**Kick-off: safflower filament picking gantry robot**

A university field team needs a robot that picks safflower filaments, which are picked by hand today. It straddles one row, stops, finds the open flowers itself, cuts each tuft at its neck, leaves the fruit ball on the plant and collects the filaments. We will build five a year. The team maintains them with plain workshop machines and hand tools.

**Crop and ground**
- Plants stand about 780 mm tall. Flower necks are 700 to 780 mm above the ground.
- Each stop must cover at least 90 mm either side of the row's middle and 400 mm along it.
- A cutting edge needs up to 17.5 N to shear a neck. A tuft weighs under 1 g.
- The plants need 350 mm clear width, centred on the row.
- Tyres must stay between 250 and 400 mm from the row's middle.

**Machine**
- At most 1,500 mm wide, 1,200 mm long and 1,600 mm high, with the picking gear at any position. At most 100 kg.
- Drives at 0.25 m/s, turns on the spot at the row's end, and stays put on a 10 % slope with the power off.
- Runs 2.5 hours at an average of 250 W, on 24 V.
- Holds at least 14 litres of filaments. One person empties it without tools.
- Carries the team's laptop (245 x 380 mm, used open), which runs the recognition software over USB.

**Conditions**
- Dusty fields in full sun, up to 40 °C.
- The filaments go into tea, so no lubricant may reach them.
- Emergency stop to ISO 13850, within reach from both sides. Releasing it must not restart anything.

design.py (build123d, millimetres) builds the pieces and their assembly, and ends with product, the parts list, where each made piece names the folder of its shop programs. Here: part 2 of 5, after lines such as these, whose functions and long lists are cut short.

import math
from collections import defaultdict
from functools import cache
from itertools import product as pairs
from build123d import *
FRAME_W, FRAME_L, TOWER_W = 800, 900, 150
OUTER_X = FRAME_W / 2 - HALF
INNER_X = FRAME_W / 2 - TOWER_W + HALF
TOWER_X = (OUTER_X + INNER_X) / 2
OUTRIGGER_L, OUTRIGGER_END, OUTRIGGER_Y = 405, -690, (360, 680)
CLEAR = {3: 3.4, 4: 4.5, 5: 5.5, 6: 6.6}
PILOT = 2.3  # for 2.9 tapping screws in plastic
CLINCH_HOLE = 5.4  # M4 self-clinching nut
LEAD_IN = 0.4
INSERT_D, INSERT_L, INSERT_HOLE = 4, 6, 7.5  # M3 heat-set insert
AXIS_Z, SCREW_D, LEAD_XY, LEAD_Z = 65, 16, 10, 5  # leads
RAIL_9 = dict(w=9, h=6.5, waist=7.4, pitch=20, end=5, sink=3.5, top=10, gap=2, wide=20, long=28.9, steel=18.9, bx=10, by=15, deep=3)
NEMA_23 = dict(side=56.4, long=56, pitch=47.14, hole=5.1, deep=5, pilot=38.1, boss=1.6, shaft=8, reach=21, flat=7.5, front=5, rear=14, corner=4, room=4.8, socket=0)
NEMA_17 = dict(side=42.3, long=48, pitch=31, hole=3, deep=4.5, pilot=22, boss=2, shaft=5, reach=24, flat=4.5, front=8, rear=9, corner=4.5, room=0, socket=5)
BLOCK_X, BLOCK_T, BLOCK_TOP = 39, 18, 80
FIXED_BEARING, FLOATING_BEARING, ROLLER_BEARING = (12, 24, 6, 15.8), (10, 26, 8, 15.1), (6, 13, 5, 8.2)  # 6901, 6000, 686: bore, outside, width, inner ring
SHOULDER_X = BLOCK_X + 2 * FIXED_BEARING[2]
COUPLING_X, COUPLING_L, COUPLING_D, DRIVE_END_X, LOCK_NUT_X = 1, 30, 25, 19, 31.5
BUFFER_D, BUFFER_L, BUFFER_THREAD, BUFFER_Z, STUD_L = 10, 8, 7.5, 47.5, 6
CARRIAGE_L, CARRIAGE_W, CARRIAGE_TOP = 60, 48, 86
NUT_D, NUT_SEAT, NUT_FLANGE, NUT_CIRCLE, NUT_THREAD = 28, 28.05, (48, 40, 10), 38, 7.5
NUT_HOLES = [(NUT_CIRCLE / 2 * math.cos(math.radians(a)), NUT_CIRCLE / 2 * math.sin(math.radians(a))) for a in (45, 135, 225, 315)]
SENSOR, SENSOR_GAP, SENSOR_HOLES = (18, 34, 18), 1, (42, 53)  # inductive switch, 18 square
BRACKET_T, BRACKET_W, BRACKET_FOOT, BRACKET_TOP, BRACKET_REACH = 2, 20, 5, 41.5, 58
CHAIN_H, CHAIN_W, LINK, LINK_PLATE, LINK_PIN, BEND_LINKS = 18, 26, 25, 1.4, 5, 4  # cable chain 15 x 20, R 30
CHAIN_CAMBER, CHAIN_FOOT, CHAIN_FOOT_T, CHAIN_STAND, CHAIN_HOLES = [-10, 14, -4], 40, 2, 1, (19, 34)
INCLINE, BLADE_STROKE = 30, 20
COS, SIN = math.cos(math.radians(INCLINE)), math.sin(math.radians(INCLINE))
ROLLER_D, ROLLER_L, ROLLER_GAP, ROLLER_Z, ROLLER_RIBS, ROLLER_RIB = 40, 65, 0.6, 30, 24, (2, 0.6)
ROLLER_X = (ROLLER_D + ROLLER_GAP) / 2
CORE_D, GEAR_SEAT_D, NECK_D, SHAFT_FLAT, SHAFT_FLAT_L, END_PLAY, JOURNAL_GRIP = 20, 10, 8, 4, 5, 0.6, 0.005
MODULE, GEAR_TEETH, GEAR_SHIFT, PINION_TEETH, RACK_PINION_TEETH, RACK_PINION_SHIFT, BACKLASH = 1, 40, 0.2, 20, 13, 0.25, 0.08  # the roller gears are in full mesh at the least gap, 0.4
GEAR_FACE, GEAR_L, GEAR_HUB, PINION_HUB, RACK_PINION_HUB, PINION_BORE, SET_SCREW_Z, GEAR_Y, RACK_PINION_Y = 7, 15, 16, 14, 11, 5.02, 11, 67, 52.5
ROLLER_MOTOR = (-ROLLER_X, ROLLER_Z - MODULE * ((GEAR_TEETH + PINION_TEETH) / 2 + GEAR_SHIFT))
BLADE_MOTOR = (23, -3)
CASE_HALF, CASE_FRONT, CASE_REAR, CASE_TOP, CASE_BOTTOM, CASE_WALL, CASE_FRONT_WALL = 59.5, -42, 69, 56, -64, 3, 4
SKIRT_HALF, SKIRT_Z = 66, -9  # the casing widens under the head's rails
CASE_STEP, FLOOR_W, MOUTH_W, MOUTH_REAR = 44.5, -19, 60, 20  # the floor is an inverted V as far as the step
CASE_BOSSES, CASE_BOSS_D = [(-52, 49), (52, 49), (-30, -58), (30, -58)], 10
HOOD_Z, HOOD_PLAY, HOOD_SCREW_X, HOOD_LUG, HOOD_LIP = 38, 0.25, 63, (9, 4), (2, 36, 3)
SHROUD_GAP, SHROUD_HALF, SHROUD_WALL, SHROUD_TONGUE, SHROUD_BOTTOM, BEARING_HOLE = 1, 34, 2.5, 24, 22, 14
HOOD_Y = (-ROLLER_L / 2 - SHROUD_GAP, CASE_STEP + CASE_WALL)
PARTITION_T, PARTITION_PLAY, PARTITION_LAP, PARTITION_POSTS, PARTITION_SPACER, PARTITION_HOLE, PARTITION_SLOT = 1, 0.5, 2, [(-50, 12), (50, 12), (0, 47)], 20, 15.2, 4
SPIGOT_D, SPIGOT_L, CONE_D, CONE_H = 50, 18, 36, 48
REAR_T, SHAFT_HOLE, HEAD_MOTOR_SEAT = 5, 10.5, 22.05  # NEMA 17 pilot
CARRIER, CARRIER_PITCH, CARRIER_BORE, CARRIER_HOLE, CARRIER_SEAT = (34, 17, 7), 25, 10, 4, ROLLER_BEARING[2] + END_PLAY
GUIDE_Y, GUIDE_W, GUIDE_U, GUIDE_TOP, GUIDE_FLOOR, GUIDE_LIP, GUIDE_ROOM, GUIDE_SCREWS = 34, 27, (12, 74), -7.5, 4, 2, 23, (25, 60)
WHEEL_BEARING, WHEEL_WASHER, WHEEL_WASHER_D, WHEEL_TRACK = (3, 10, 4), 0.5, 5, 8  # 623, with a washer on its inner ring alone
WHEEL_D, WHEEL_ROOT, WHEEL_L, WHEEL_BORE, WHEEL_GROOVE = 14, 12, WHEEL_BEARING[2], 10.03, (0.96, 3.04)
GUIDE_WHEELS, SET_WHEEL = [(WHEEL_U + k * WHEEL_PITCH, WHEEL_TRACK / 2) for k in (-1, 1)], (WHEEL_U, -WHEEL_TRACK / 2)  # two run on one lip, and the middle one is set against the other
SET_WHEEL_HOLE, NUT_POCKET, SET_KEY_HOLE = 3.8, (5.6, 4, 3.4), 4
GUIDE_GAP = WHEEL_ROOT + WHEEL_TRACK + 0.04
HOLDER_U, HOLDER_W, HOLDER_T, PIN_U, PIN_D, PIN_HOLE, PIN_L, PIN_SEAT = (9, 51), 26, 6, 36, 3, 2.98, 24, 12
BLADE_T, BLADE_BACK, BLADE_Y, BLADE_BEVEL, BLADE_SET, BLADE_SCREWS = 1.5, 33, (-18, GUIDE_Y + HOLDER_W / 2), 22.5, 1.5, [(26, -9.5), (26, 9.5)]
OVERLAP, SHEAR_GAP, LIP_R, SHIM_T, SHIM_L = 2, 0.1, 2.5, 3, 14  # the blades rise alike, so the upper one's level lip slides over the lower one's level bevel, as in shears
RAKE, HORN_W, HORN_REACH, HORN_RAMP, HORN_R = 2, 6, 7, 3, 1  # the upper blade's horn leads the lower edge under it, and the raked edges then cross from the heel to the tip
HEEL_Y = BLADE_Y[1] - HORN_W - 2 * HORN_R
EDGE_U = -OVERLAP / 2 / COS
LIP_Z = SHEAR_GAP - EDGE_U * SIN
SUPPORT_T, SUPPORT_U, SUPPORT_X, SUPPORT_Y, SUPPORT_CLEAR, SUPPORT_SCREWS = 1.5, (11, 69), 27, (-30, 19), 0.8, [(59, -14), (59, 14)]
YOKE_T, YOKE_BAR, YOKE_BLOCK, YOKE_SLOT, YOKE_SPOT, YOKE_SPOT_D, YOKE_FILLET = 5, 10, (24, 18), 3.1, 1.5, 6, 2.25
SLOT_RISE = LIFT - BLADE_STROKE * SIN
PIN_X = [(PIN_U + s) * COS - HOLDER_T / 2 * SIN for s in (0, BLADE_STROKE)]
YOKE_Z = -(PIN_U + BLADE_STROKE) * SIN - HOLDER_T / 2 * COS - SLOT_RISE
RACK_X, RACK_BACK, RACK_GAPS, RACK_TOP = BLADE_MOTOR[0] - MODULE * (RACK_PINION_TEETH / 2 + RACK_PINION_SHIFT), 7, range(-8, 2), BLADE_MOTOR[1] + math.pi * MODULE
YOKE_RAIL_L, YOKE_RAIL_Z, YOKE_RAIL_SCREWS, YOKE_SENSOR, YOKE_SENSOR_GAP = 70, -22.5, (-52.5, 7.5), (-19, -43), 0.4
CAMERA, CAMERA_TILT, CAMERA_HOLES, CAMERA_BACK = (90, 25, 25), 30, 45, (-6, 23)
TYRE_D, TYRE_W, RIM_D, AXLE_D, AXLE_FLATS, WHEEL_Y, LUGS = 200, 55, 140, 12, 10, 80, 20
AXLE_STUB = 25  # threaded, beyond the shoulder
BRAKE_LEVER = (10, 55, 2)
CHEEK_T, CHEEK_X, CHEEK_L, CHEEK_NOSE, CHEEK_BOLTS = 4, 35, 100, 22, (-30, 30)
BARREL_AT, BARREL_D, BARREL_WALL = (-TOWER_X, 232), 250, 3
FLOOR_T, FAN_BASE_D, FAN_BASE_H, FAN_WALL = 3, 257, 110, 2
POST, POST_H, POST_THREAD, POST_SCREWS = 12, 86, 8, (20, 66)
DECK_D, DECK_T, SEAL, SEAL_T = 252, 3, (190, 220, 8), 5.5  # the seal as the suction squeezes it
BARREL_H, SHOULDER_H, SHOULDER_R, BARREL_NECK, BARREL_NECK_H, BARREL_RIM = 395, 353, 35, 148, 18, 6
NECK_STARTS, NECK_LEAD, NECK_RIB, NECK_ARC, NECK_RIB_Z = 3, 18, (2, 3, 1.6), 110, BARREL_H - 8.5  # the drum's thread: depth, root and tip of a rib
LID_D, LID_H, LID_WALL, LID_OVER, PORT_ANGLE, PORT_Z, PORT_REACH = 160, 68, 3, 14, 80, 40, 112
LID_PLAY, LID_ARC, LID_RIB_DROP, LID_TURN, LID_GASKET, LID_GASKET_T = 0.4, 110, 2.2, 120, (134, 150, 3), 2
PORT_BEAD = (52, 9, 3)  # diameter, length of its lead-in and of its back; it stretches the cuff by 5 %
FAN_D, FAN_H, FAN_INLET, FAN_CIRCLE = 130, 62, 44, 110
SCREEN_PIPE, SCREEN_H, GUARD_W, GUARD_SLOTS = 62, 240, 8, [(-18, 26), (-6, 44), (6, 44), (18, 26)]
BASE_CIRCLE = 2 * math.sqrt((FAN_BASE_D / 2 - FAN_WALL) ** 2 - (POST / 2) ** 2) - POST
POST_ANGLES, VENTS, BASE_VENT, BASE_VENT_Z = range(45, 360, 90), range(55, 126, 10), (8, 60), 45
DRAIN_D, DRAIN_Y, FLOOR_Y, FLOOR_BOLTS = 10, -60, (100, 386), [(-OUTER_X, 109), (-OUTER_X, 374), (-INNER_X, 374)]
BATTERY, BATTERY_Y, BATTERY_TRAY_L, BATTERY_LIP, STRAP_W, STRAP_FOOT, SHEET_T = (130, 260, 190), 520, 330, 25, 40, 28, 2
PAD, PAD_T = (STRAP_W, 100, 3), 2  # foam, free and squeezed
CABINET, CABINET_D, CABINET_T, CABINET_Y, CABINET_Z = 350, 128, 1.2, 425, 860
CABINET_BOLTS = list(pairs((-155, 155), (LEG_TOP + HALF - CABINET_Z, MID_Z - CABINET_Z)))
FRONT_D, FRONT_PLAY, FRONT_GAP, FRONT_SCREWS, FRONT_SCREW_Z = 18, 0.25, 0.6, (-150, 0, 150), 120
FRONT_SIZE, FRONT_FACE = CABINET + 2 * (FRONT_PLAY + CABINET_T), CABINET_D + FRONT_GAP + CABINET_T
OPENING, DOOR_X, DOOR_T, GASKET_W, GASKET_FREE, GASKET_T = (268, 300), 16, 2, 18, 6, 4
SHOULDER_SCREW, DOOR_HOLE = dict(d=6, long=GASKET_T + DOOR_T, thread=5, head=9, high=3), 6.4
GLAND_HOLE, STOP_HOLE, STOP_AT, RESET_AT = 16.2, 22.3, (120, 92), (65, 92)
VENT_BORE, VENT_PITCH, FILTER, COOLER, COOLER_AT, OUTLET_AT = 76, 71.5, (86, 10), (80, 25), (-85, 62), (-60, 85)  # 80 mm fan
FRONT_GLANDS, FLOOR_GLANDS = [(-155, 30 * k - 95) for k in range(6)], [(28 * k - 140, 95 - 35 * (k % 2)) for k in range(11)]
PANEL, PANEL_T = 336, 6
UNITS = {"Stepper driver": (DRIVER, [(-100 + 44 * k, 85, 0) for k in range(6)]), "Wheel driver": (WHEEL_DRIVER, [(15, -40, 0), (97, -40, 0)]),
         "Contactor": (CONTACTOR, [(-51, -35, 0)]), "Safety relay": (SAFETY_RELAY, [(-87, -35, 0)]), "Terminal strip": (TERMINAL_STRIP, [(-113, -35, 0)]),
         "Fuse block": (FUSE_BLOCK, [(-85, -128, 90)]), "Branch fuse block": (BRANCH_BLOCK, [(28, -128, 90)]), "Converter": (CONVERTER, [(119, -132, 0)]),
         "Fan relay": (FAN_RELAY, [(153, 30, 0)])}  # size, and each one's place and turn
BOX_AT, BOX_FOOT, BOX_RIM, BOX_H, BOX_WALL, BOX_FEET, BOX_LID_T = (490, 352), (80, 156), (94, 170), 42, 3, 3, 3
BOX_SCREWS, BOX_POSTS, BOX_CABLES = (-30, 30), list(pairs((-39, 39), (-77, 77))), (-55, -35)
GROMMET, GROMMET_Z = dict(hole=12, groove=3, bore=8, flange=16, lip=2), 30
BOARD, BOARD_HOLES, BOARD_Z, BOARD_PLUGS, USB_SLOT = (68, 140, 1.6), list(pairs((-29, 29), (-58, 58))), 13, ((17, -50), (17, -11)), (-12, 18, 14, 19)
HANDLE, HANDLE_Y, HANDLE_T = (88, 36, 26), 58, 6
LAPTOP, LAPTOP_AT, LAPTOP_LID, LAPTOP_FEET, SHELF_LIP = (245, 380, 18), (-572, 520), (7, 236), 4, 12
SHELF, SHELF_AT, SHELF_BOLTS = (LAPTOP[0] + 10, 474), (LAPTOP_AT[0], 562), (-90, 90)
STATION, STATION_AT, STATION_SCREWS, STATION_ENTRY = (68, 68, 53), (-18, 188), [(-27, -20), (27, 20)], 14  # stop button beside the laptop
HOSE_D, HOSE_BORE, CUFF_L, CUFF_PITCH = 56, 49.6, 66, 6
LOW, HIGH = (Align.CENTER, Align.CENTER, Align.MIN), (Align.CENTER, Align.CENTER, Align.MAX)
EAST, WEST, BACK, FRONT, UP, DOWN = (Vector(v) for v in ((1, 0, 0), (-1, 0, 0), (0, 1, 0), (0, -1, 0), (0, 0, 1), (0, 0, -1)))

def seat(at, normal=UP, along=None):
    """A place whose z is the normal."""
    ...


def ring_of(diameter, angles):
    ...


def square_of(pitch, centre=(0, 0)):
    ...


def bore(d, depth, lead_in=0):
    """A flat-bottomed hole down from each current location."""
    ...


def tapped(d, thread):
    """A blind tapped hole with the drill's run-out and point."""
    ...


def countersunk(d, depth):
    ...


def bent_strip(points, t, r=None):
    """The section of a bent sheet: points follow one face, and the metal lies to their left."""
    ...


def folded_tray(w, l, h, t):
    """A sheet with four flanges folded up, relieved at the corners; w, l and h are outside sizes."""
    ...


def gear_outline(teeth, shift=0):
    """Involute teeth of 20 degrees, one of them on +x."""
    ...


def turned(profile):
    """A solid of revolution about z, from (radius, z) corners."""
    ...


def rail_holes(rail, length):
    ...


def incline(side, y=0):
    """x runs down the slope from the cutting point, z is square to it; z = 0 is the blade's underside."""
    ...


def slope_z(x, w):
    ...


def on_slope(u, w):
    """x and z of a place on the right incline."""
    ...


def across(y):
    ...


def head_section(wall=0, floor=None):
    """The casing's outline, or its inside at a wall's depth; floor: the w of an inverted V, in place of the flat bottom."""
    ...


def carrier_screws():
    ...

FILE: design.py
def make_hood():
    """Its shroud hugs the rollers, so the fan draws through their nip. With it off, the rollers are cleaned and the shut blades set or changed."""
    start, end, inner, roof = HOOD_Y[0] + HOOD_PLAY, HOOD_Y[1] - HOOD_PLAY, CASE_HALF - CASE_WALL, CASE_TOP - CASE_WALL
    rollers_end = ROLLER_L / 2 + SHROUD_GAP
    with BuildPart() as hood:
        with BuildSketch(across(start)):
            add(head_section())
            add(head_section(CASE_WALL), mode=Mode.SUBTRACT)
            with Locations((0, HOOD_Z)):
                Rectangle(2 * SKIRT_HALF, CASE_TOP, align=(Align.CENTER, Align.MIN), mode=Mode.INTERSECT)
        extrude(amount=end - start, dir=BACK)
        with BuildSketch(across(start)):  # the shroud's cheeks
            with Locations(*[(k * (SHROUD_HALF + ROLLER_X) / 2, roof) for k in (-1, 1)]):
                Rectangle(SHROUD_HALF - ROLLER_X, roof - HOOD_Z, align=(Align.CENTER, Align.MAX))
            with Locations(*[(k * ROLLER_X, ROLLER_Z) for k in (-1, 1)]):
                Circle(ROLLER_D / 2 + SHROUD_GAP, mode=Mode.SUBTRACT)
        extrude(amount=rollers_end - start, dir=BACK)
        with Locations((0, rollers_end + SHROUD_WALL / 2, roof)):  # its end wall, with a tongue between the shafts
            Box(2 * SHROUD_HALF, SHROUD_WALL, roof - HOOD_Z, align=HIGH)
            Box(SHROUD_TONGUE, SHROUD_WALL, roof - SHROUD_BOTTOM, align=HIGH)
        with Locations((0, 0, CASE_TOP)):  # the hose's seat, 50 mm, and the outlet cone
            Cylinder(SPIGOT_D / 2, SPIGOT_L, align=LOW)
            with Locations((0, 0, SPIGOT_L)):
                Cone(SPIGOT_D / 2, CONE_D / 2, CONE_H - SPIGOT_L, align=LOW)
        with Locations((0, 0, CASE_TOP + SPIGOT_L)):
            bore(SPIGOT_D - 5, CASE_TOP + SPIGOT_L - HOOD_Z)
            Cone(SPIGOT_D / 2 - 2.5, CONE_D / 2 - 2.5, CONE_H - SPIGOT_L, align=LOW, mode=Mode.SUBTRACT)
        for side in (-1, 1):  # a lip inside each wall of the casing, and a lug outside it
            with Locations((side * (inner - HOOD_PLAY - HOOD_LIP[0] / 2), 0, HOOD_Z)):
                Box(*HOOD_LIP[:2], 2 * HOOD_LIP[2])
                with Locations((side * HOOD_LIP[0] / 2, 0)):
                    Box(*HOOD_LIP, align=LOW)
            with Locations((side * HOOD_SCREW_X, 0, HOOD_Z + HOOD_LUG[1])):
                Cylinder(HOOD_LUG[0] / 2, HOOD_LUG[1], align=HIGH)
                bore(CLEAR[3], HOOD_LUG[1])
    return hood.part


def make_partition():
    """The wall between the crop and the greased drive; the holders cover the slots for their pins."""
    with BuildPart() as partition:
        with BuildSketch():
            add(head_section(CASE_WALL + PARTITION_PLAY, FLOOR_W - PARTITION_LAP))
            with Locations(*CASE_BOSSES):
                Rectangle(CASE_BOSS_D + 2 * PARTITION_PLAY, CASE_BOSS_D + 2 * PARTITION_PLAY, mode=Mode.SUBTRACT)
            with Locations((-ROLLER_X, ROLLER_Z), (ROLLER_X, ROLLER_Z)):
                Circle(PARTITION_HOLE / 2, mode=Mode.SUBTRACT)
            with Locations(*PARTITION_POSTS):
                Circle(CLEAR[3] / 2, mode=Mode.SUBTRACT)
            x, z = on_slope(PIN_U + BLADE_STROKE / 2, -HOLDER_T / 2)
            for side in (-1, 1):
                with Locations((side * x, z)):
                    SlotCenterToCenter(BLADE_STROKE + 1, PARTITION_SLOT, rotation=-side * INCLINE, mode=Mode.SUBTRACT)
        extrude(amount=PARTITION_T)
    return partition.part


def make_rear_plate():
    """The face at z = 0 closes the casing; the motors sit behind it."""
    with BuildPart() as plate:
        extrude(head_section(), amount=REAR_T, dir=DOWN)
        with Locations(ROLLER_MOTOR, BLADE_MOTOR):
            bore(HEAD_MOTOR_SEAT, REAR_T)
        with Locations(*square_of(NEMA_17["pitch"], ROLLER_MOTOR), *square_of(NEMA_17["pitch"], BLADE_MOTOR)):
            countersunk(3, REAR_T)
        with Locations((-ROLLER_X, ROLLER_Z), (ROLLER_X, ROLLER_Z)):
            bore(SHAFT_HOLE, REAR_T)
        with Locations(*carrier_screws(), *PARTITION_POSTS, *[(0, z) for z in YOKE_RAIL_SCREWS]):
            bore(3, REAR_T)
        with Locations(*CASE_BOSSES):
            bore(CLEAR[3], REAR_T)
        with Locations(YOKE_SENSOR):
            bore(5, REAR_T)
    return plate.part


def carrier_outline():
    with BuildSketch() as outline:
        RectangleRounded(*CARRIER[:2], 4)
    return outline.sketch


def make_bearing_carrier():
    """A 686 bearing floats in its seat. The play in its screw holes sets the left roller to the pinion, and then the gap from 0.4 to 0.8."""
    with BuildPart() as carrier:
        extrude(carrier_outline(), amount=CARRIER[2], dir=DOWN)
        bore(ROLLER_BEARING[1], CARRIER_SEAT, LEAD_IN)
        bore(CARRIER_BORE, CARRIER[2])
        with GridLocations(CARRIER_PITCH, 1, 2, 1):
            bore(CARRIER_HOLE, CARRIER[2])
    return carrier.part


def shaft_steps():
    """(diameter, from, to) along the roller shaft, whose z points to the head's front."""
    front, rear, journal, wide = -CASE_FRONT + END_PLAY / 2, -CASE_REAR - REAR_T - END_PLAY / 2, ROLLER_BEARING[0] + JOURNAL_GRIP, ROLLER_BEARING[2]
    return [(journal, rear - wide - 0.5, rear), (NECK_D, rear, -GEAR_Y), (GEAR_SEAT_D - 0.02, -GEAR_Y, GEAR_L - GEAR_Y), (GEAR_SEAT_D + 4, GEAR_L - GEAR_Y, -ROLLER_L / 2),
            (CORE_D, -ROLLER_L / 2, ROLLER_L / 2), (NECK_D, ROLLER_L / 2, front), (journal, front, front + wide + 0.5)]


def make_roller_shaft():
    with BuildPart() as shaft:
        for d, start, end in shaft_steps():
            with Locations((0, 0, start)):
                Cylinder(d / 2, end - start, align=LOW)
        ends = shaft.edges().filter_by(GeomType.CIRCLE).sort_by(Axis.Z)
        chamfer([ends[0], ends[-1], *[e for e in ends if abs(e.radius - CORE_D / 2) < 0.01], next(e for e in ends if abs(e.radius - GEAR_SEAT_D / 2) < 0.1)], LEAD_IN)
        with Locations((0, SHAFT_FLAT, SET_SCREW_Z - GEAR_Y)):  # flat for the gear's set screw
            Box(GEAR_SEAT_D, GEAR_SEAT_D, SHAFT_FLAT_L, align=(Align.CENTER, Align.MIN, Align.CENTER), mode=Mode.SUBTRACT)
    return shaft.part


def make_roller_sleeve():
    """Vulcanised on the primed core of its shaft."""
    with BuildPart() as sleeve:
        with BuildSketch():
            Circle(ROLLER_D / 2)
            with PolarLocations(ROLLER_D / 2 + ROLLER_RIB[0] - ROLLER_RIB[1], ROLLER_RIBS, 180 / ROLLER_RIBS):
                Circle(ROLLER_RIB[0], mode=Mode.SUBTRACT)
        extrude(amount=ROLLER_L / 2, both=True)
        add(make_roller_shaft(), mode=Mode.SUBTRACT)
    return sleeve.part


def spur_gear(teeth, shift, hub, hole):
    """Stainless; it runs behind the partition, with food-grade grease."""
    with BuildPart() as gear:
        extrude(gear_outline(teeth, shift), amount=GEAR_FACE, dir=UP)
        Cylinder(hub / 2, GEAR_L, align=LOW)
        with Locations((0, 0, GEAR_L)):
            bore(hole, GEAR_L)
        with Locations(seat((0, hub / 2, SET_SCREW_Z), BACK)):
            bore(3, hub / 2)
    return gear.part


def make_roller_gear():
    return spur_gear(GEAR_TEETH, GEAR_SHIFT, GEAR_HUB, GEAR_SEAT_D)


def make_roller_pinion():
    return spur_gear(PINION_TEETH, 0, PINION_HUB, PINION_BORE)


def make_rack_pinion():
    return spur_gear(RACK_PINION_TEETH, RACK_PINION_SHIFT, RACK_PINION_HUB, PINION_BORE)


def yoke_slots():
    return [((k * PIN_X[0], 0), (k * PIN_X[1], SLOT_RISE)) for k in (-1, 1)]


def yoke_outline():
    with BuildSketch() as outline:
        Rectangle(2 * PIN_X[0], YOKE_BAR)
        for inner, outer in yoke_slots():
            SlotCenterPoint((Vector(inner) + Vector(outer)) / 2, outer, YOKE_BAR)
        RectangleRounded(*YOKE_BLOCK, 0.5)
        with Locations((RACK_BACK, 0)):
            Rectangle(RACK_X + MODULE - RACK_BACK, RACK_TOP - YOKE_Z, align=Align.MIN)
        inside = [(RACK_BACK, YOKE_BLOCK[1] / 2), (RACK_X + MODULE, YOKE_BAR / 2), *[(x * YOKE_BLOCK[0] / 2, y * YOKE_BAR / 2) for x, y in ((-1, 1), (-1, -1), (1, -1))],
                  *[(k * (PIN_X[0] - 2), YOKE_BAR / 2) for k in (-1, 1)]]
        fillet([outline.vertices().sort_by_distance(p)[0] for p in inside], YOKE_FILLET)
    return outline.sketch


def yoke_screws():
    return list(pairs((-RAIL_9["by"] / 2, RAIL_9["by"] / 2), (-RAIL_9["bx"] / 2, RAIL_9["bx"] / 2)))


def make_slide_bar():
    """The bar whose slots lift both blade holders, with its rack; the face at z = 0 looks at the blades."""
    flank, gap = math.tan(math.radians(20)), (math.pi * MODULE / 2 + BACKLASH) / 2
    with BuildPart() as bar:
        extrude(yoke_outline(), amount=YOKE_T, dir=DOWN)
        with BuildSketch():
            for inner, outer in yoke_slots():
                SlotCenterPoint((Vector(inner) + Vector(outer)) / 2, outer, YOKE_SLOT)
            with Locations(*[(RACK_X, BLADE_MOTOR[1] - YOKE_Z + k * math.pi * MODULE) for k in RACK_GAPS]):
                Polygon(*[(x * MODULE, k * (gap + x * MODULE * flank)) for x, k in ((-1.25, -1), (1.1, -1), (1.1, 1), (-1.25, 1))], align=None)
        extrude(amount=YOKE_T, dir=DOWN, mode=Mode.SUBTRACT)
        with Locations(*yoke_screws()):
            bore(CLEAR[3], YOKE_T)
            bore(YOKE_SPOT_D, YOKE_SPOT)
    return bar.part


def make_blade_guide():
    """A channel whose two lips run in the wheels' grooves; in the frame of the incline."""
    with BuildPart() as guide:
        with BuildSketch(Plane.YZ.offset(GUIDE_U[0])):
            with Locations((0, FLOOR_W)):
                Rectangle(GUIDE_W, GUIDE_TOP - FLOOR_W, align=(Align.CENTER, Align.MIN))
            with Locations((0, FLOOR_W + GUIDE_FLOOR)):
                Rectangle(GUIDE_ROOM, GUIDE_TOP - GUIDE_LIP - FLOOR_W - GUIDE_FLOOR, align=(Align.CENTER, Align.MIN), mode=Mode.SUBTRACT)
                Rectangle(GUIDE_GAP, GUIDE_W, align=(Align.CENTER, Align.MIN), mode=Mode.SUBTRACT)
        extrude(amount=GUIDE_U[1] - GUIDE_U[0])
        with Locations(*[(u, 0, FLOOR_W + GUIDE_FLOOR) for u in GUIDE_SCREWS]):
            bore(3, GUIDE_FLOOR)
        with Locations((SET_WHEEL[0] + BLADE_STROKE, SET_WHEEL[1], FLOOR_W + GUIDE_FLOOR)):  # a key reaches the middle wheel's screw
            bore(SET_KEY_HOLE, GUIDE_FLOOR)
    return guide.part


def make_blade_holder():
    """The same piece left and right: the pin's hole runs through. The middle wheel is pushed against its lip, and clamped by a nut in the pocket."""
    with BuildPart() as holder:
        with Locations((sum(HOLDER_U) / 2, 0)):
            Box(HOLDER_U[1] - HOLDER_U[0], HOLDER_W, HOLDER_T, align=HIGH)
        with Locations(*GUIDE_WHEELS, *BLADE_SCREWS):
            bore(3, HOLDER_T)
        with Locations(SET_WHEEL):
            bore(SET_WHEEL_HOLE, HOLDER_T)
        with BuildSketch():
            with Locations(SET_WHEEL):
                SlotCenterToCenter(NUT_POCKET[1], NUT_POCKET[0], rotation=90)
        extrude(amount=-NUT_POCKET[2], mode=Mode.SUBTRACT)
        with Locations(seat((PIN_U, HOLDER_W / 2, -HOLDER_T / 2), BACK)):
            bore(PIN_HOLE, HOLDER_W)
    return holder.part


def make_guide_wheel():
    """A grooved tyre, bonded on a 623 bearing."""
    with BuildPart() as wheel:
        Cylinder(WHEEL_D / 2, WHEEL_L, align=HIGH)
        with BuildSketch(Plane.XY.offset(-WHEEL_GROOVE[0])):
            Circle(WHEEL_D)
            Circle(WHEEL_ROOT / 2, mode=Mode.SUBTRACT)
        extrude(amount=WHEEL_GROOVE[0] - WHEEL_GROOVE[1], mode=Mode.SUBTRACT)
        bore(WHEEL_BORE, WHEEL_L)
    return wheel.part


def blade_blank():
    """The lower blade, in the frame of the right incline. Sliding a blade in its slots sets the gap between the shearing faces."""
    with BuildPart() as blank:
        with BuildSketch():
            with Locations(((EDGE_U + BLADE_BACK) / 2, sum(BLADE_Y) / 2)):
                Rectangle(BLADE_BACK - EDGE_U, BLADE_Y[1] - BLADE_Y[0])
            with Locations(*[(u, GUIDE_Y + y) for u, y in BLADE_SCREWS]):
                SlotCenterToCenter(BLADE_SET, CLEAR[3], mode=Mode.SUBTRACT)
        extrude(amount=BLADE_T)
    return blank.part


def make_blade():
    with BuildPart() as blade:
        add(blade_blank())
        with Locations(Pos(EDGE_U, sum(BLADE_Y) / 2) * Rot(Y=-INCLINE)):
            Box(BLADE_BACK, 2 * (BLADE_Y[1] - BLADE_Y[0]), 2 * BLADE_T, align=LOW, mode=Mode.SUBTRACT)
    return blade.part


def upper_edge(y):
    return OVERLAP / 2 + y * math.tan(math.radians(RAKE)), y


def upper_blade_blank():
    """In the head's frame, and shut: it lies on the shim of the left holder, and its lip is bent level, with the horn at its rear end."""
    x, z = on_slope(BLADE_BACK, SHIM_T)
    line = [(-x, z), ((LIP_Z * COS - SHIM_T) / SIN, LIP_Z), (HORN_REACH, LIP_Z)]
    tip, corner = upper_edge(BLADE_Y[0]), upper_edge(BLADE_Y[1] - HORN_W)
    with BuildPart() as blank:
        extrude(across(BLADE_Y[0]) * bent_strip(line, BLADE_T, LIP_R), amount=BLADE_Y[1] - BLADE_Y[0], dir=BACK)
        with BuildSketch(Plane.XY.offset(LIP_Z)) as throat:
            Polygon(tip, (HORN_REACH, tip[1]), (HORN_REACH, corner[1]), corner, align=None)
            fillet(throat.vertices().sort_by_distance(corner)[0], HORN_R)
        extrude(amount=BLADE_T, mode=Mode.SUBTRACT)
        with BuildSketch(Plane(incline(-1, GUIDE_Y)).offset(SHIM_T)):
            with Locations(*BLADE_SCREWS):
                SlotCenterToCenter(BLADE_SET, CLEAR[3])
        extrude(amount=BLADE_T, mode=Mode.SUBTRACT)
    return blank.part


def make_upper_blade():
    with BuildPart() as blade:
        add(upper_blade_blank())
        with Locations(Pos(*upper_edge(HEEL_Y), LIP_Z) * Rot(Z=-RAKE) * Rot(Y=BLADE_BEVEL)):
            Box(BLADE_BACK, BLADE_Y[1] - BLADE_Y[0], 2 * BLADE_T, align=(Align.CENTER, Align.MAX, Align.MIN), mode=Mode.SUBTRACT)
        with Locations(Pos(HORN_REACH - HORN_RAMP, BLADE_Y[1] - HORN_W / 2, LIP_Z) * Rot(Y=-BLADE_BEVEL)):  # the ramp under the horn
            Box(3 * HORN_RAMP, 2 * HORN_W, BLADE_T, align=HIGH, mode=Mode.SUBTRACT)
    return blade.part


def make_blade_shim():
    with BuildPart() as shim:
        with BuildSketch():
            with Locations((BLADE_BACK - SHIM_L / 2, 0)):
                RectangleRounded(SHIM_L, HOLDER_W, 1)
            with Locations(*BLADE_SCREWS):
                Circle(CLEAR[3] / 2, mode=Mode.SUBTRACT)
        extrude(amount=SHIM_T)
    return shim.part


def make_support_plate():
    """Stops the fruit ball under the blade; drawn for the right side."""
    under, foot = -SUPPORT_CLEAR - SUPPORT_T, FLOOR_W - CASE_WALL - SUPPORT_T
    line = [on_slope(SUPPORT_U[0], under), (SUPPORT_X, slope_z(SUPPORT_X, under)), (SUPPORT_X, slope_z(SUPPORT_X, foot)), on_slope(SUPPORT_U[1], foot)]
    with BuildPart() as plate:
        extrude(Plane.XZ * bent_strip(line, SUPPORT_T), amount=(SUPPORT_Y[1] - SUPPORT_Y[0]) / 2, both=True)
        with BuildSketch(Plane(incline(1)).offset(foot)):
            with Locations(*SUPPORT_SCREWS):
                SlotCenterToCenter(3, CLEAR[3])
        extrude(amount=SUPPORT_T, mode=Mode.SUBTRACT)
    return plate.part


# ======== Collector
def base_screws():
    return ring_of(BASE_CIRCLE, POST_ANGLES)


def fan_screws():
    return ring_of(FAN_CIRCLE, (30, 150, 270))


def make_collector_floor():
    with BuildPart() as floor:
        with BuildSketch():
            Circle(FAN_BASE_D / 2)
            with Locations((-TOWER_X - BARREL_AT[0], sum(FLOOR_Y) / 2 - BARREL_AT[1])):
                RectangleRounded(TOWER_W, FLOOR_Y[1] - FLOOR_Y[0], 4)
            with Locations(*[(x - BARREL_AT[0], y - BARREL_AT[1]) for x, y in FLOOR_BOLTS]):
                Circle(CLEAR[6] / 2, mode=Mode.SUBTRACT)
            with Locations(*base_screws()):
                Circle(CLEAR[4] / 2, mode=Mode.SUBTRACT)
            Circle(GLAND_HOLE / 2, mode=Mode.SUBTRACT)  # M16 gland for the fan's cable
            with Locations((0, DRAIN_Y)):
                Circle(DRAIN_D / 2, mode=Mode.SUBTRACT)
        extrude(amount=FLOOR_T)
    return floor.part


def radial(angle, radius, z):
    way = Vector(*ring_of(2, [angle])[0])
    return seat(way * radius + UP * z, way, UP.cross(way))


def ring_screws():
    return [radial(a, FAN_BASE_D / 2, z) for a, z in pairs(POST_ANGLES, POST_SCREWS)]


def make_fan_base():
    """A rolled ring: the barrel stands in its rim, and the fan blows out through the slots."""
    with BuildPart() as base:
        with BuildSketch():
            Circle(FAN_BASE_D / 2)
            Circle(FAN_BASE_D / 2 - FAN_WALL, mode=Mode.SUBTRACT)
        extrude(amount=FAN_BASE_H)
        with Locations(*ring_screws()):
            bore(CLEAR[4], 2 * FAN_WALL)
        with Locations(*[radial(a, FAN_BASE_D / 2, BASE_VENT_Z) for a in VENTS]):
            Box(*BASE_VENT, 4 * FAN_WALL, mode=Mode.SUBTRACT)
    return base.part


def post_ends():
    return [seat((0, 0, 0), DOWN), seat((0, 0, POST_H), UP)]


def post_sides():
    return [seat((POST / 2, 0, z), EAST) for z in POST_SCREWS]


def make_deck_post():
    with BuildPart() as post:
        Box(POST, POST, POST_H, align=LOW)
        with Locations(*post_ends()):
            tapped(4, POST_THREAD)
        with Locations(*post_sides()):
            bore(4, POST)
    return post.part


def make_fan_deck():
    with BuildPart() as deck:
        with BuildSketch():
            Circle(DECK_D / 2)
            for y, length in GUARD_SLOTS:  # too narrow for a finger while the barrel is away
                with Locations((0, y)):
                    SlotOverall(length, GUARD_W, mode=Mode.SUBTRACT)
            with Locations(*base_screws(), *fan_screws()):
                Circle(CLEAR[4] / 2, mode=Mode.SUBTRACT)
        extrude(amount=DECK_T)
    return deck.part


def make_barrel_seal():
    with BuildPart() as seal:
        with BuildSketch():
            Circle(SEAL[1] / 2)
            Circle(SEAL[0] / 2, mode=Mode.SUBTRACT)
        extrude(amount=SEAL[2])
    return seal.part


def thread_ribs(root, way, z, arc):
    """The three starts of the drum's thread. They stand on the radius root, outward (1) or inward (-1), and rise from z through the arc."""
    depth, foot, tip = NECK_RIB
    with BuildPart() as ribs:
        with BuildLine() as path:
            Helix(NECK_LEAD, NECK_LEAD * arc / 360, root, center=(0, 0, z))
        with BuildSketch(Plane.XZ):
            half = [(root - way, foot / 2), (root, foot / 2), (root + way * depth, tip / 2)]
            with BuildLine():
                Polyline(*[(r, z + h) for r, h in half], *[(r, z - h) for r, h in half[::-1]], close=True)
            make_face()
        rib = sweep(path=path.line, is_frenet=True, mode=Mode.PRIVATE)
        with PolarLocations(0, NECK_STARTS):
            add(rib)
    return ribs.part


def make_barrel_lid():
    """A third of a turn screws it on the drum's neck, 152 x 18 in three starts, and squeezes the gasket under its ledge; the 50 mm hose is pushed over the port's bead."""
    outer, slip, ledge, seat_z = LID_D / 2, BARREL_NECK / 2 + NECK_RIB[0] + LID_PLAY, LID_GASKET[0] / 2, LID_OVER + LID_GASKET_T
    port, (bead, ramp, back) = SPIGOT_D / 2, PORT_BEAD
    with BuildPart() as lid:
        Cylinder(outer, LID_H, align=LOW)
        fillet(lid.edges().sort_by(Axis.Z)[-1], 12)
        with Locations(radial(PORT_ANGLE, PORT_REACH, PORT_Z)):
            add(turned([(0, 0), (port - 1, 0), (bead / 2, -ramp), (port, -ramp - back), (port, 40 - PORT_REACH), (0, 40 - PORT_REACH)]))
        with BuildSketch(Plane.XZ) as room:
            with BuildLine():
                Polyline((0, 0), (slip + 1, 0), (slip, 1), (slip, seat_z), (ledge, seat_z), (ledge, seat_z + LID_WALL), (slip, seat_z + LID_WALL), (slip, LID_H - LID_WALL), (0, LID_H - LID_WALL), close=True)
            make_face()
            fillet(room.vertices().group_by(Axis.Y)[-1].sort_by(Axis.X)[-1], 8)
        revolve(axis=Axis.Z, mode=Mode.SUBTRACT)
        with Locations(radial(PORT_ANGLE, PORT_REACH, PORT_Z)):
            bore(SPIGOT_D - 10, PORT_REACH - 30)
        add(thread_ribs(slip, -1, NECK_RIB_Z - BARREL_H + LID_OVER - LID_RIB_DROP, LID_ARC))
    return lid.part


def make_lid_gasket():
    with BuildPart() as gasket:
        with BuildSketch():
            Circle(LID_GASKET[1] / 2)
            Circle(LID_GASKET[0] / 2, mode=Mode.SUBTRACT)
        extrude(amount=LID_GASKET[2])
    return gasket.part


# ======== Battery, cabinet, control box, shelf
def strap_screws():
    return [(x, k * (BATTERY[1] / 2 + STRAP_FOOT - 8)) for k in (-1, 1) for x in (-10, 10)]


def battery_bolts():
    return list(pairs((INNER_X - TOWER_X, OUTER_X - TOWER_X), (15 - BATTERY_TRAY_L / 2, BATTERY_TRAY_L / 2 - 15)))


def make_battery_tray():
    half = BATTERY[0] / 2 + 2 * SHEET_T + 0.5
    with BuildPart() as tray:
        extrude(Plane.XZ * bent_strip([(-half, BATTERY_LIP), (-half, 0), (half, 0), (half, BATTERY_LIP)], SHEET_T), amount=BATTERY[1] / 2 - 10, both=True)
        with BuildSketch():
            Rectangle(2 * (half - 2 * SHEET_T) - 1, BATTERY_TRAY_L - 4)
            with GridLocations(1, BATTERY_TRAY_L - 30, 1, 2):
                RectangleRounded(TOWER_W - 4, 30, 3)
            with Locations(*battery_bolts()):
                Circle(CLEAR[6] / 2, mode=Mode.SUBTRACT)
            with Locations(*strap_screws()):
                Circle(CLINCH_HOLE / 2, mode=Mode.SUBTRACT)
        extrude(amount=SHEET_T)
    return tray.part


def make_battery_pad():
    with BuildPart() as pad:
        with BuildSketch():
            RectangleRounded(*PAD[:2], 4)
        extrude(amount=PAD[2])
    return pad.part


def make_battery_strap():
    half, foot, top = BATTERY[1] / 2 + 0.5, BATTERY[1] / 2 + STRAP_FOOT, BATTERY[2] + PAD_T
    with BuildPart() as strap:
        extrude(Plane.YZ * bent_strip([(-foot, 0), (-half, 0), (-half, top), (half, top), (half, 0), (foot, 0)], SHEET_T), amount=STRAP_W / 2, both=True)
        with Locations(*[(x, y, SHEET_T) for x, y in strap_screws()]):
            bore(CLEAR[4], SHEET_T)
    return strap.part


def front_screws():
    return [seat((k * CABINET / 2, y, FRONT_SCREW_Z), (k, 0, 0)) for k in (-1, 1) for y in FRONT_SCREWS]


def door_screws():
    """Round the door's middle, on the middle of its gasket."""
    x, y = (OPENING[0] + GASKET_W) / 2, (OPENING[1] + GASKET_W) / 2
    return [(a * x, b * y) for a, b in pairs((-1, 0, 1), (-1, 0, 1)) if a or b]


def rear_wall(at):
    return seat((CABINET / 2, *at), EAST, BACK)


def vent_holes():
    """The air's way and a filter's four screws, through the sheet under each current location."""
    bore(VENT_BORE, DOOR_T)
    with GridLocations(VENT_PITCH, VENT_PITCH, 2, 2):
        bore(CLEAR[4], DOOR_T)


def box_screws():
    return [seat((BOX_AT[1] + y - CABINET_Y, CABINET / 2, BOX_AT[0] - FRAME_W / 2), BACK) for y in BOX_SCREWS]


def floor_glands():
    return [seat((x, -CABINET / 2, z), FRONT, EAST) for x, z in FLOOR_GLANDS]


def make_cabinet():
    """Its back lies on z = 0; y is up."""
    with BuildPart() as cabinet:
        add(folded_tray(CABINET, CABINET, CABINET_D, CABINET_T))  # mastic seals the corners after coating; not drawn
        with Locations(*[(x, y, CABINET_T) for x, y in CABINET_BOLTS]):
            bore(CLEAR[6], CABINET_T)
        with Locations(*front_screws(), *box_screws()):
            bore(CLINCH_HOLE, CABINET_T)
        with Locations(*floor_glands()):  # M16 glands
            bore(GLAND_HOLE, CABINET_T)
        with Locations(rear_wall(STOP_AT), rear_wall(RESET_AT)):  # 22 mm stop and reset buttons
            bore(STOP_HOLE, CABINET_T)
        with Locations(rear_wall(COOLER_AT)):
            vent_holes()
    return cabinet.part


def make_cabinet_front():
    """It is screwed on for good, with mastic in its seam, and holds the glands, so no lead runs to the door. Its outer face lies on z = 0; x is mirrored against the cabinet's."""
    with BuildPart() as front:
        add(folded_tray(FRONT_SIZE, FRONT_SIZE, FRONT_D, CABINET_T))
        with Locations(*[seat((k * FRONT_SIZE / 2, y, FRONT_FACE - FRONT_SCREW_Z), (k, 0, 0)) for k in (-1, 1) for y in FRONT_SCREWS]):
            bore(CLEAR[4], CABINET_T)
        with BuildSketch():
            with Locations(*[(-x, y) for x, y in FRONT_GLANDS]):
                Circle(GLAND_HOLE / 2)
            with Locations((-DOOR_X, 0)):
                RectangleRounded(*OPENING, 6)
                with Locations(*door_screws()):
                    Circle(CLINCH_HOLE / 2)
        extrude(amount=CABINET_T, mode=Mode.SUBTRACT)
    return front.part

def door_outline():
    with BuildSketch() as outline:
        RectangleRounded(OPENING[0] + 2 * GASKET_W, OPENING[1] + 2 * GASKET_W, 6)
        with Locations(*door_screws()):
            Circle(DOOR_HOLE / 2, mode=Mode.SUBTRACT)
    return outline.sketch


def make_cabinet_door():
    with BuildPart() as door:
        extrude(door_outline(), amount=DOOR_T)
        with Locations((*OUTLET_AT, DOOR_T)):
            vent_holes()
    return door.part


def make_door_gasket():
    """Its whole width lies on the cabinet's flat front."""
    with BuildPart() as gasket:
        with BuildSketch():
            add(door_outline())
            RectangleRounded(*OPENING, 6, mode=Mode.SUBTRACT)
        extrude(amount=GASKET_FREE)
    return gasket.part


def unit_screws(size):
    return [(0, k * (size[1] / 2 - 5)) for k in (-1, 1)]


def unit_place(x, y, turn):
    return Pos(x, y) * Rot(Z=turn)


def panel_threads():
    return [tuple(point(unit_place(*at), *p))[:2] for size, places in UNITS.values() for at in places for p in unit_screws(size)]


def make_mounting_plate():
    with BuildPart() as panel:
        with BuildSketch():
            RectangleRounded(PANEL, PANEL, 5)
            with Locations(*CABINET_BOLTS):
                Circle(CLEAR[6] / 2, mode=Mode.SUBTRACT)
            with Locations(*panel_threads()):
                Circle(4 / 2, mode=Mode.SUBTRACT)
        extrude(amount=PANEL_T)
    return panel.part


def box_grommets():
    """On the outside of the box's sloping wall."""
    lean = (BOX_RIM[0] - BOX_FOOT[0]) / 2 / (BOX_H - BOX_FEET)
    return [seat((BOX_FOOT[0] / 2 + lean * (GROMMET_Z - BOX_FEET), y, GROMMET_Z), (1, 0, -lean), BACK) for y in BOX_CABLES]


def make_control_box():
    with BuildPart() as box:
        for wall, mode in ((0, Mode.ADD), (BOX_WALL, Mode.SUBTRACT)):
            for size, z in ((BOX_FOOT, BOX_FEET + wall), (BOX_RIM, BOX_H)):
                with BuildSketch(Plane.XY.offset(z)):
                    RectangleRounded(size[0] - 2 * wall, size[1] - 2 * wall, 7 - wall)
            loft(mode=mode)
        with Locations(*[(0, y) for y in BOX_SCREWS]):
            Box(36, 24, BOX_FEET + 1, align=LOW)
            with Locations((0, 0, BOX_FEET + BOX_WALL)):
                bore(CLEAR[4], BOX_FEET + BOX_WALL)
        with Locations(*[(x, y, BOARD_Z) for x, y in BOARD_HOLES]):
            Cylinder(3.5, BOARD_Z - BOX_FEET - 1, align=HIGH)
            bore(PILOT, 8.6)
        with Locations(*[(x, y, BOX_H) for x, y in BOX_POSTS]):
            Cylinder(5, 10, align=HIGH)
            bore(PILOT, 8.5)
        with BuildSketch(Plane.XZ.offset(BOX_FOOT[1] / 2 - BOX_WALL)):  # for the USB plug
            with Locations((USB_SLOT[0], USB_SLOT[3])):
                RectangleRounded(*USB_SLOT[1:3], 2)
        extrude(amount=10, mode=Mode.SUBTRACT)
        with Locations(*box_grommets()):
            Cylinder(GROMMET["hole"] / 2, 4 * BOX_WALL, mode=Mode.SUBTRACT)
    return box.part


def handle_screws():
    return [(k * (HANDLE[0] / 2 - 4), HANDLE_Y) for k in (-1, 1)]


def make_box_lid():
    with BuildPart() as lid:
        with BuildSketch():
            RectangleRounded(BOX_RIM[0] + 2, BOX_RIM[1] + 2, 8)
            with Locations(*BOX_POSTS, *handle_screws()):
                Circle(CLEAR[3] / 2, mode=Mode.SUBTRACT)
        extrude(amount=BOX_LID_T)
        chamfer(lid.faces().sort_by(Axis.Z)[-1].outer_wire().edges(), 1)
    return lid.part


def make_box_handle():
    with BuildPart() as handle:
        with BuildSketch(Plane.XZ) as arch:
            Rectangle(HANDLE[0], HANDLE[2], align=(Align.CENTER, Align.MIN))
            Rectangle(HANDLE[0] - 16, HANDLE[2] - HANDLE_T, align=(Align.CENTER, Align.MIN), mode=Mode.SUBTRACT)
            fillet([v for v in arch.vertices() if v.Y > 1], 3)
        extrude(amount=HANDLE[1] / 2 - 6, both=True)
        with Locations(*[seat((x, 0, 0), DOWN) for x, _ in handle_screws()]):
            bore(PILOT, 9)
    return handle.part


def make_motion_board():
    with BuildPart() as board:
        with BuildSketch():
            Rectangle(*BOARD[:2])
            with Locations(*BOARD_HOLES):
                Circle(3.2 / 2, mode=Mode.SUBTRACT)
        extrude(amount=BOARD[2])
    return board.part


def shelf_bolts():
    return [(x, y - SHELF_AT[1]) for x, y in pairs(SHELF_BOLTS, OUTRIGGER_Y)]


def make_laptop_shelf():
    with BuildPart() as shelf:
        add(folded_tray(*SHELF, SHELF_LIP, SHEET_T))
        with Locations(*[(x, y, SHEET_T) for x, y in shelf_bolts()]):
            bore(CLEAR[6], SHEET_T)
        with Locations((*STATION_AT, SHEET_T)):
            with Locations(*STATION_SCREWS):
                bore(CLEAR[4], SHEET_T)
    return shelf.part


# ======== Bought parts
HEADS = {"ISO4762": {3: (5.5, 3), 4: (7, 4), 5: (8.5, 5), 6: (10, 6)}, "ISO7380": {3: (5.7, 1.65), 4: (7.6, 2.2), 5: (9.5, 2.75), 6: (10.5, 3.3), 8: (14, 4.4)},
         "ISO10642": {3: (6.7, 1.86), 6: (13.4, 3.72)}, "TAPPING": {2.9: (5.5, 2.4)}, "ISO4026": {3: (3, 0)}}


def screw_size(standard):
    kind, size = standard.split()
    return kind, *(float(v) for v in size.lstrip("M").split("x"))


@cache
def make_screw(standard):
    kind, d, length = screw_size(standard)
    r, (head, high) = d / 2, HEADS[kind][d]
    tip = [(0, -length), (0.3, -length), (r, 0.8 * d - length)] if kind == "TAPPING" else [(0, -length), (0.8 * r, -length), (r, 0.2 * r - length)]
    top = {"ISO4762": [(r, 0), (head / 2, 0), (head / 2, 0.9 * high), (0.45 * head, high), (0, high)],
           "ISO7380": [(r, 0), (head / 2, 0), (head / 2, 0.2 * high), (0.4 * head, 0.65 * high), (0.22 * head, high), (0, high)],
           "TAPPING": [(r, 0), (head / 2, 0), (head / 2, 0.58 * high), (0.33 * head, high), (0, high)],
           "ISO10642": [(r, -high), (head / 2, 0), (0, 0)], "ISO4026": [(r, 0), (0, 0)]}[kind]
    with BuildPart() as screw:
        add(turned(tip + top))
        with BuildSketch(Plane.XY.offset(top[-1][1])):
            if kind == "TAPPING":
                Rectangle(d, 0.7)
                Rectangle(0.7, d)
            else:
                RegularPolygon({"ISO4762": 0.4, "ISO4026": 0.25}.get(kind, 0.32) * d, 6, major_radius=False)
        extrude(amount=-0.4 * d, mode=Mode.SUBTRACT)
    return screw.part


@cache
def make_hexagon_nut(d, flats, high, collar=0):
    """collar: the height of a nylon insert."""
    with BuildPart() as nut:
        with BuildSketch():
            RegularPolygon(flats / 2, 6, major_radius=False)
        extrude(amount=high)
        add(turned([(d / 2, 0), (flats / 2, 0), (0.6 * flats, 0.08 * flats), (0.6 * flats, high - 0.08 * flats), (flats / 2, high), (d / 2, high)]), mode=Mode.INTERSECT)
        if collar:
            add(turned([(d / 2, high), (0.47 * flats, high), (0.47 * flats, high + collar / 2), (0.4 * flats, high + collar), (d / 2, high + collar)]))
    return nut.part


def make_clinch_nut():
    return turned([(2, -0.9), (CLINCH_HOLE / 2, -0.9), (CLINCH_HOLE / 2, 0), (3.95, 0), (3.95, 2), (2, 2)])


def make_insert():
    return tube(INSERT_D, 3, -INSERT_L, 0)


def make_spacer(d, flats, length):
    """A hexagon spacer that stands on z = 0, with a stud below and a thread above."""
    with BuildPart() as spacer:
        with BuildSketch():
            RegularPolygon(flats / 2, 6, major_radius=False)
        extrude(amount=length)
        Cylinder(d / 2, STUD_L, align=HIGH)
        with Locations((0, 0, length)):
            bore(d, STUD_L + 2)
    return spacer.part


def make_hammer_nut(thread, long, wide, thick, bevel, neck):
    """Drawn turned and tight; its shoulders lie on z = 0 and the slot runs along x."""
    with BuildPart() as nut:
        with BuildSketch(Plane.YZ) as side:
            Rectangle(long, thick, align=(Align.CENTER, Align.MAX))
            chamfer(side.vertices().group_by(Axis.Y)[0], bevel)
        extrude(amount=wide / 2, both=True)
        for across, height, mode in ((long, -thick, Mode.INTERSECT), (wide, neck, Mode.ADD)):
            with BuildSketch() as plan:
                Rectangle(wide, across)
                fillet([v for v in plan.vertices() if v.X * v.Y > 0], 0.45 * wide)
            extrude(amount=height, mode=mode)
        Cylinder(thread / 2, 4 * thick, mode=Mode.SUBTRACT)
    return nut.part


def make_gusset(size):
    """A die-cast corner bracket: its legs lie along +x and +z."""
    leg, wall = size["leg"], size["wall"]
    with BuildPart() as gusset:
        with BuildSketch(Plane.XZ):
            Polygon((0, 0), (leg, 0), (leg, wall), (wall, leg), (0, leg), align=None)
        extrude(amount=size["width"] / 2, both=True)
        with Locations((wall, 0, wall)):
            Box(leg, size["width"] - 2 * size["rib"], leg, align=(Align.MIN, Align.CENTER, Align.MIN), mode=Mode.SUBTRACT)
        for plane in (Plane.XY, Plane((0, 0, 0), x_dir=UP, z_dir=EAST)):
            with BuildSketch(plane):
                with Locations(((size["near"] + size["far"]) / 2, 0)):
                    SlotCenterToCenter(size["far"] - size["near"], size["hole"])
            extrude(amount=wall, mode=Mode.SUBTRACT)
    return gusset.part


def tube(outside, inside, start, end):
    return turned([(inside / 2, start), (outside / 2, start), (outside / 2, end), (inside / 2, end)])


def make_inner_ring(bearing):
    return tube(bearing[3], bearing[0], 0, bearing[2])


def make_outer_ring(bearing):
    return tube(bearing[1], bearing[3] + 0.6, 0, bearing[2])


def rail_bar(rail, length, play):
    w, waist, h = rail["w"] / 2 + play, rail["waist"] / 2 + play, rail["h"]
    half = [(w, -play), (w, 0.45 * h), (waist, 0.58 * h), (waist, 0.68 * h), (w, 0.8 * h), (w, h + play)]
    with BuildPart() as bar:
        with BuildSketch(Plane.YZ):
            Polygon(*half, *[(-y, z) for y, z in half[::-1]], align=None)
        extrude(amount=length / 2, both=True)
    return bar.part


def make_rail(rail, length):
    with BuildPart() as bar:
        add(rail_bar(rail, length, 0))
        with Locations(*[(x, 0, rail["h"]) for x in rail_holes(rail, length)]):
            bore(3.5, rail["h"])
            bore(6, rail["sink"])
    return bar.part


def make_guide_block(rail):
    high = rail["top"] - rail["gap"]
    with BuildPart() as block:
        with Locations((0, 0, rail["gap"])):
            Box(rail["steel"], rail["wide"], high, align=LOW)
            Box(rail["long"], rail["wide"] - 1, high - 0.6, align=LOW)  # end caps and seals
        add(rail_bar(rail, rail["long"], 0.05), mode=Mode.SUBTRACT)
        with Locations((0, 0, rail["top"])):
            with GridLocations(rail["bx"], rail["by"], 2, 2):
                bore(3, rail["deep"])
    return block.part


def make_ball_screw(length):
    """Along the slide's x, here z; the ball thread is drawn at its major diameter."""
    r, j, k, end, groove = SCREW_D / 2, FIXED_BEARING[0] / 2, FLOATING_BEARING[0] / 2, NEMA_23["shaft"] / 2, length + FLOATING_BEARING[2]
    return turned([(0, DRIVE_END_X), (end - 0.5, DRIVE_END_X), (end, DRIVE_END_X + 0.5), (end, LOCK_NUT_X), (j, LOCK_NUT_X), (j, SHOULDER_X), (r - 0.8, SHOULDER_X), (r, SHOULDER_X + 0.8),
                   (r, length - 0.8), (r - 0.8, length), (k, length), (k, groove), (k - 0.2, groove), (k - 0.2, groove + 1.1), (k, groove + 1.1), (k, length + 10.5), (k - 0.5, length + 11), (0, length + 11)])


def make_ball_nut(long):
    """The flange seats at z = 0, and the body reaches up."""
    with BuildPart() as nut:
        with BuildSketch():
            Circle(NUT_FLANGE[0] / 2)
            Rectangle(*NUT_FLANGE[:2], mode=Mode.INTERSECT)
            with Locations(*NUT_HOLES, *ring_of(NUT_CIRCLE, (0, 180))):
                Circle(CLEAR[5] / 2, mode=Mode.SUBTRACT)
        extrude(amount=-NUT_FLANGE[2])
        Cylinder(NUT_D / 2, long - NUT_FLANGE[2], align=LOW)
        chamfer(nut.edges().sort_by(Axis.Z)[-1], 0.8)
        Cylinder(SCREW_D / 2 + 0.05, 3 * long, mode=Mode.SUBTRACT)
    return nut.part


def make_lock_nut():
    high = BLOCK_X - LOCK_NUT_X
    with BuildPart() as nut:
        with BuildSketch():
            RegularPolygon(17 / 2, 6, major_radius=False)
        extrude(amount=high - 2.5)
        Cylinder(15 / 2, high, align=LOW)
        Cylinder(FIXED_BEARING[0] / 2, 3 * high, mode=Mode.SUBTRACT)
    return nut.part


def make_circlip():
    with BuildPart() as clip:
        with BuildSketch():
            with Locations((0, 0.4)):
                Circle(6.2)
            with Locations((0, -6.2)):
                RectangleRounded(8.4, 3.4, 1)
            Circle(4.8, mode=Mode.SUBTRACT)
            Rectangle(2.4, 12, align=(Align.CENTER, Align.MAX), mode=Mode.SUBTRACT)
            with Locations((-2.7, -6.2), (2.7, -6.2)):
                Circle(0.75, mode=Mode.SUBTRACT)
        extrude(amount=1)
    return clip.part


def coupling_sectors(start, count, angle, depth):
    with BuildPart() as jaws:
        with BuildSketch(Plane.XZ):
            with Locations((5.5, 0)):
                Rectangle(COUPLING_D / 2 - 5.5, depth, align=(Align.MIN, Align.CENTER))
        sector = revolve(axis=Axis.Z, revolution_arc=angle, mode=Mode.PRIVATE)
        with PolarLocations(0, count, start):
            add(sector)
    return jaws.part


def make_coupling_hub():
    """One half of a jaw coupling, with its clamping slit and screw well; the coupling's middle is at z = 0."""
    with BuildPart() as hub:
        add(tube(COUPLING_D, NEMA_23["shaft"], 4.5, COUPLING_L / 2))
        with Locations((0, 0, 0.5)):
            add(coupling_sectors(22.5, 2, 45, 8))
        with Locations((0, -COUPLING_D / 4 - 1, COUPLING_L / 2)):
            Box(1, COUPLING_D / 2, 8, align=HIGH, mode=Mode.SUBTRACT)
        with Locations(seat((COUPLING_D / 2, -8, COUPLING_L / 2 - 4), EAST)):
            bore(5.5, 8)
    return hub.part


def make_coupling_spider():
    with BuildPart() as spider:
        add(coupling_sectors(-22.5, 4, 45, 9))
        add(tube(11, 8.5, -4.5, 4.5))
    return spider.part


def motor_section(motor, top, tall):
    with BuildPart() as block:
        with Locations((0, 0, top)):
            Box(motor["side"], motor["side"], tall, align=HIGH)
        chamfer(block.edges().filter_by(Axis.Z), motor["corner"])
        if motor["room"] and top < 0:  # room for the screw heads
            with BuildSketch(Plane.XY.offset(top)):
                with PolarLocations(motor["pitch"] / math.sqrt(2) + 10, 4, 45):
                    SlotCenterToCenter(20, 2 * motor["room"])
            extrude(amount=-tall, mode=Mode.SUBTRACT)
    return block.part


def make_motor_caps(motor):
    """The flange's face lies on z = 0; the leads leave the rear cap at -y."""
    with BuildPart() as caps:
        add(motor_section(motor, 0, motor["front"]))
        add(motor_section(motor, motor["rear"] - motor["long"], motor["rear"]))
        Cylinder(motor["pilot"] / 2, motor["boss"], align=LOW)
        with Locations((0, 0, -1)):
            Cylinder(motor["shaft"], motor["long"] - 2, align=HIGH)
        with Locations((0, 0, motor["boss"])):
            bore(motor["shaft"] + 0.06, motor["long"] + motor["boss"])
        with Locations(*square_of(motor["pitch"])):
            bore(motor["hole"], motor["deep"])
        if motor["socket"]:  # for the lead's keyed plug
            with Locations(seat((0, -motor["side"] / 2, motor["rear"] / 2 - motor["long"]), FRONT, EAST)):
                Box(16, 7, motor["socket"], align=LOW)
    return caps.part


def make_motor_stator(motor):
    with BuildPart() as stator:
        add(motor_section(motor, -motor["front"], motor["long"] - motor["front"] - motor["rear"]))
        bore(2 * motor["shaft"], motor["long"])
    return stator.part


def make_motor_shaft(motor):
    with BuildPart() as shaft:
        with Locations((0, 0, motor["reach"])):
            Cylinder(motor["shaft"] / 2, motor["reach"] + motor["long"] - 2, align=HIGH)
        chamfer(shaft.edges().sort_by(Axis.Z)[-1], 0.4)
        with Locations((0, motor["flat"], motor["reach"])):
            Box(motor["shaft"], motor["shaft"], 15, align=HIGH, mode=Mode.SUBTRACT)
    return shaft.part


def make_buffer():
    return turned([(0, -STUD_L), (2, -STUD_L), (2, 0), (BUFFER_D / 2, 0), (BUFFER_D / 2, BUFFER_L - 1), (BUFFER_D / 2 - 1, BUFFER_L), (0, BUFFER_L)])


def make_limit_switch():
    """In the slide's frame: its face looks at the carriage's side."""
    with BuildPart() as switch:
        with Locations((0, (CARRIAGE_W + SENSOR[1]) / 2 + SENSOR_GAP, BRACKET_TOP)):
            Box(*SENSOR, align=LOW)
        fillet(switch.edges().filter_by(Axis.Y), 1)
        with Locations(*[(0, y, BRACKET_TOP + SENSOR[2]) for y in SENSOR_HOLES]):
            bore(CLEAR[3], SENSOR[2])
    return switch.part


def make_blade_switch():
    nose = RAIL_9["top"] - YOKE_SENSOR_GAP
    return turned([(0, nose), (2.5, nose), (2.5, -REAR_T), (4, -REAR_T), (4, -REAR_T - 3), (2.5, -REAR_T - 3), (2.5, -20), (0, -20)])


def make_wheel_bearing():
    return tube(WHEEL_BEARING[1], WHEEL_BEARING[0], 0, WHEEL_BEARING[2])


def make_wheel_washer():
    return tube(WHEEL_WASHER_D, 3.1, 0, WHEEL_WASHER)


def make_pin(length):
    return turned([(0, 0), (PIN_D / 2 - 0.3, 0), (PIN_D / 2, 0.3), (PIN_D / 2, length - 0.3), (PIN_D / 2 - 0.3, length), (0, length)])


def make_camera_body():
    """Its back lies on z = 0, with two M3 holes."""
    with BuildPart() as body:
        with BuildSketch():
            RectangleRounded(CAMERA[0], CAMERA[2], 9)
        extrude(amount=CAMERA[1])
        with BuildSketch(Plane.XY.offset(CAMERA[1])):
            RectangleRounded(CAMERA[0] - 3, CAMERA[2] - 3, 7.5)
        extrude(amount=-1.5, mode=Mode.SUBTRACT)
        with Locations(*[seat((k * CAMERA_HOLES / 2, 0, 0), DOWN) for k in (-1, 1)]):
            bore(3, 4)
    return body.part


def make_camera_window():
    with BuildPart() as window:
        with BuildSketch(Plane.XY.offset(CAMERA[1])):
            RectangleRounded(CAMERA[0] - 3, CAMERA[2] - 3, 7.5)
        extrude(amount=-1.5)
        with Locations(*[(x, 0, CAMERA[1]) for x in (-32, -17, 12, 33)]):  # lenses and projector
            bore(8, 0.5)
    return window.part


def make_chain_link(end=0):
    """Its eyes are at x = 0 and its pins at x = LINK. The fixed end (-1) has a foot in place of the eyes, the moving end (1) in place of the pins."""
    with BuildPart() as link:
        with Locations((LINK / 2, 0)):
            Box(6, CHAIN_W, CHAIN_H)
            Box(6, CHAIN_W - 6, CHAIN_H - 3, mode=Mode.SUBTRACT)
        for way, x, y in ((-1, 0, (CHAIN_W - LINK_PLATE) / 2), (1, LINK, (CHAIN_W - 3 * LINK_PLATE) / 2 - 0.2)):
            if way == end:
                thick = CHAIN_FOOT_T + CHAIN_STAND * (end > 0)
                with Locations(seat((LINK - x + way * (CHAIN_FOOT + LINK / 2) / 2, 0, way * (CHAIN_H / 2 - CHAIN_FOOT_T)), DOWN * way, EAST)):
                    Box(CHAIN_FOOT - LINK / 2, CHAIN_W, thick, align=HIGH)
                with Locations(*[seat((LINK - x + way * u, 0, way * (CHAIN_H / 2 - CHAIN_FOOT_T)), DOWN * way) for u in CHAIN_HOLES]):
                    countersunk(3, thick)
                continue
            with BuildSketch(Plane.XZ.offset(y), Plane.XZ.offset(-y)):
                with Locations((x - 5 * way, 0)):
                    Rectangle(10, CHAIN_H)
                with Locations((x, 0)):
                    Circle(CHAIN_H / 2)
                    if way < 0:
                        Circle(LINK_PIN / 2 + 0.1, mode=Mode.SUBTRACT)
            extrude(amount=LINK_PLATE / 2, both=True)
            if way > 0:
                with Locations(*[seat((LINK, k * CHAIN_W / 2, 0), (0, k, 0)) for k in (-1, 1)]):
                    Cylinder(LINK_PIN / 2, 2, align=HIGH)
    return link.part


def make_hose_cuff():
    """The ribbed end of the suction hose."""
    ribs = [(HOSE_D / 2 - 1.2 * (k % 2), k * CUFF_PITCH / 2) for k in range(int(2 * CUFF_L / CUFF_PITCH) + 1)]
    return turned([(HOSE_BORE / 2, CUFF_L), (HOSE_BORE / 2, 0), *ribs])


def make_hose_clamp():
    with BuildPart() as clamp:
        add(tube(HOSE_D + 1.6, HOSE_D, 0, 9))
        with Locations((0, HOSE_D / 2 + 4, 4.5)):
            Box(18, 7, 9)
    return clamp.part


def make_hub_stator():
    """Axle and stator of a geared hub motor, along z; the flats face along x."""
    with BuildPart() as stator:
        Cylinder(AXLE_D / 2, 2 * (CHEEK_X + AXLE_STUB))
        Box(AXLE_FLATS, AXLE_D, 4 * CHEEK_X, mode=Mode.INTERSECT)
        Cylinder(17 / 2, 2 * CHEEK_X)
        Cylinder(RIM_D / 2 - 14, 34)
        with Locations((0, BRAKE_LEVER[1] / 2, CHEEK_X - 1)):  # releases the brake by hand
            Box(*BRAKE_LEVER, align=HIGH)
    return stator.part
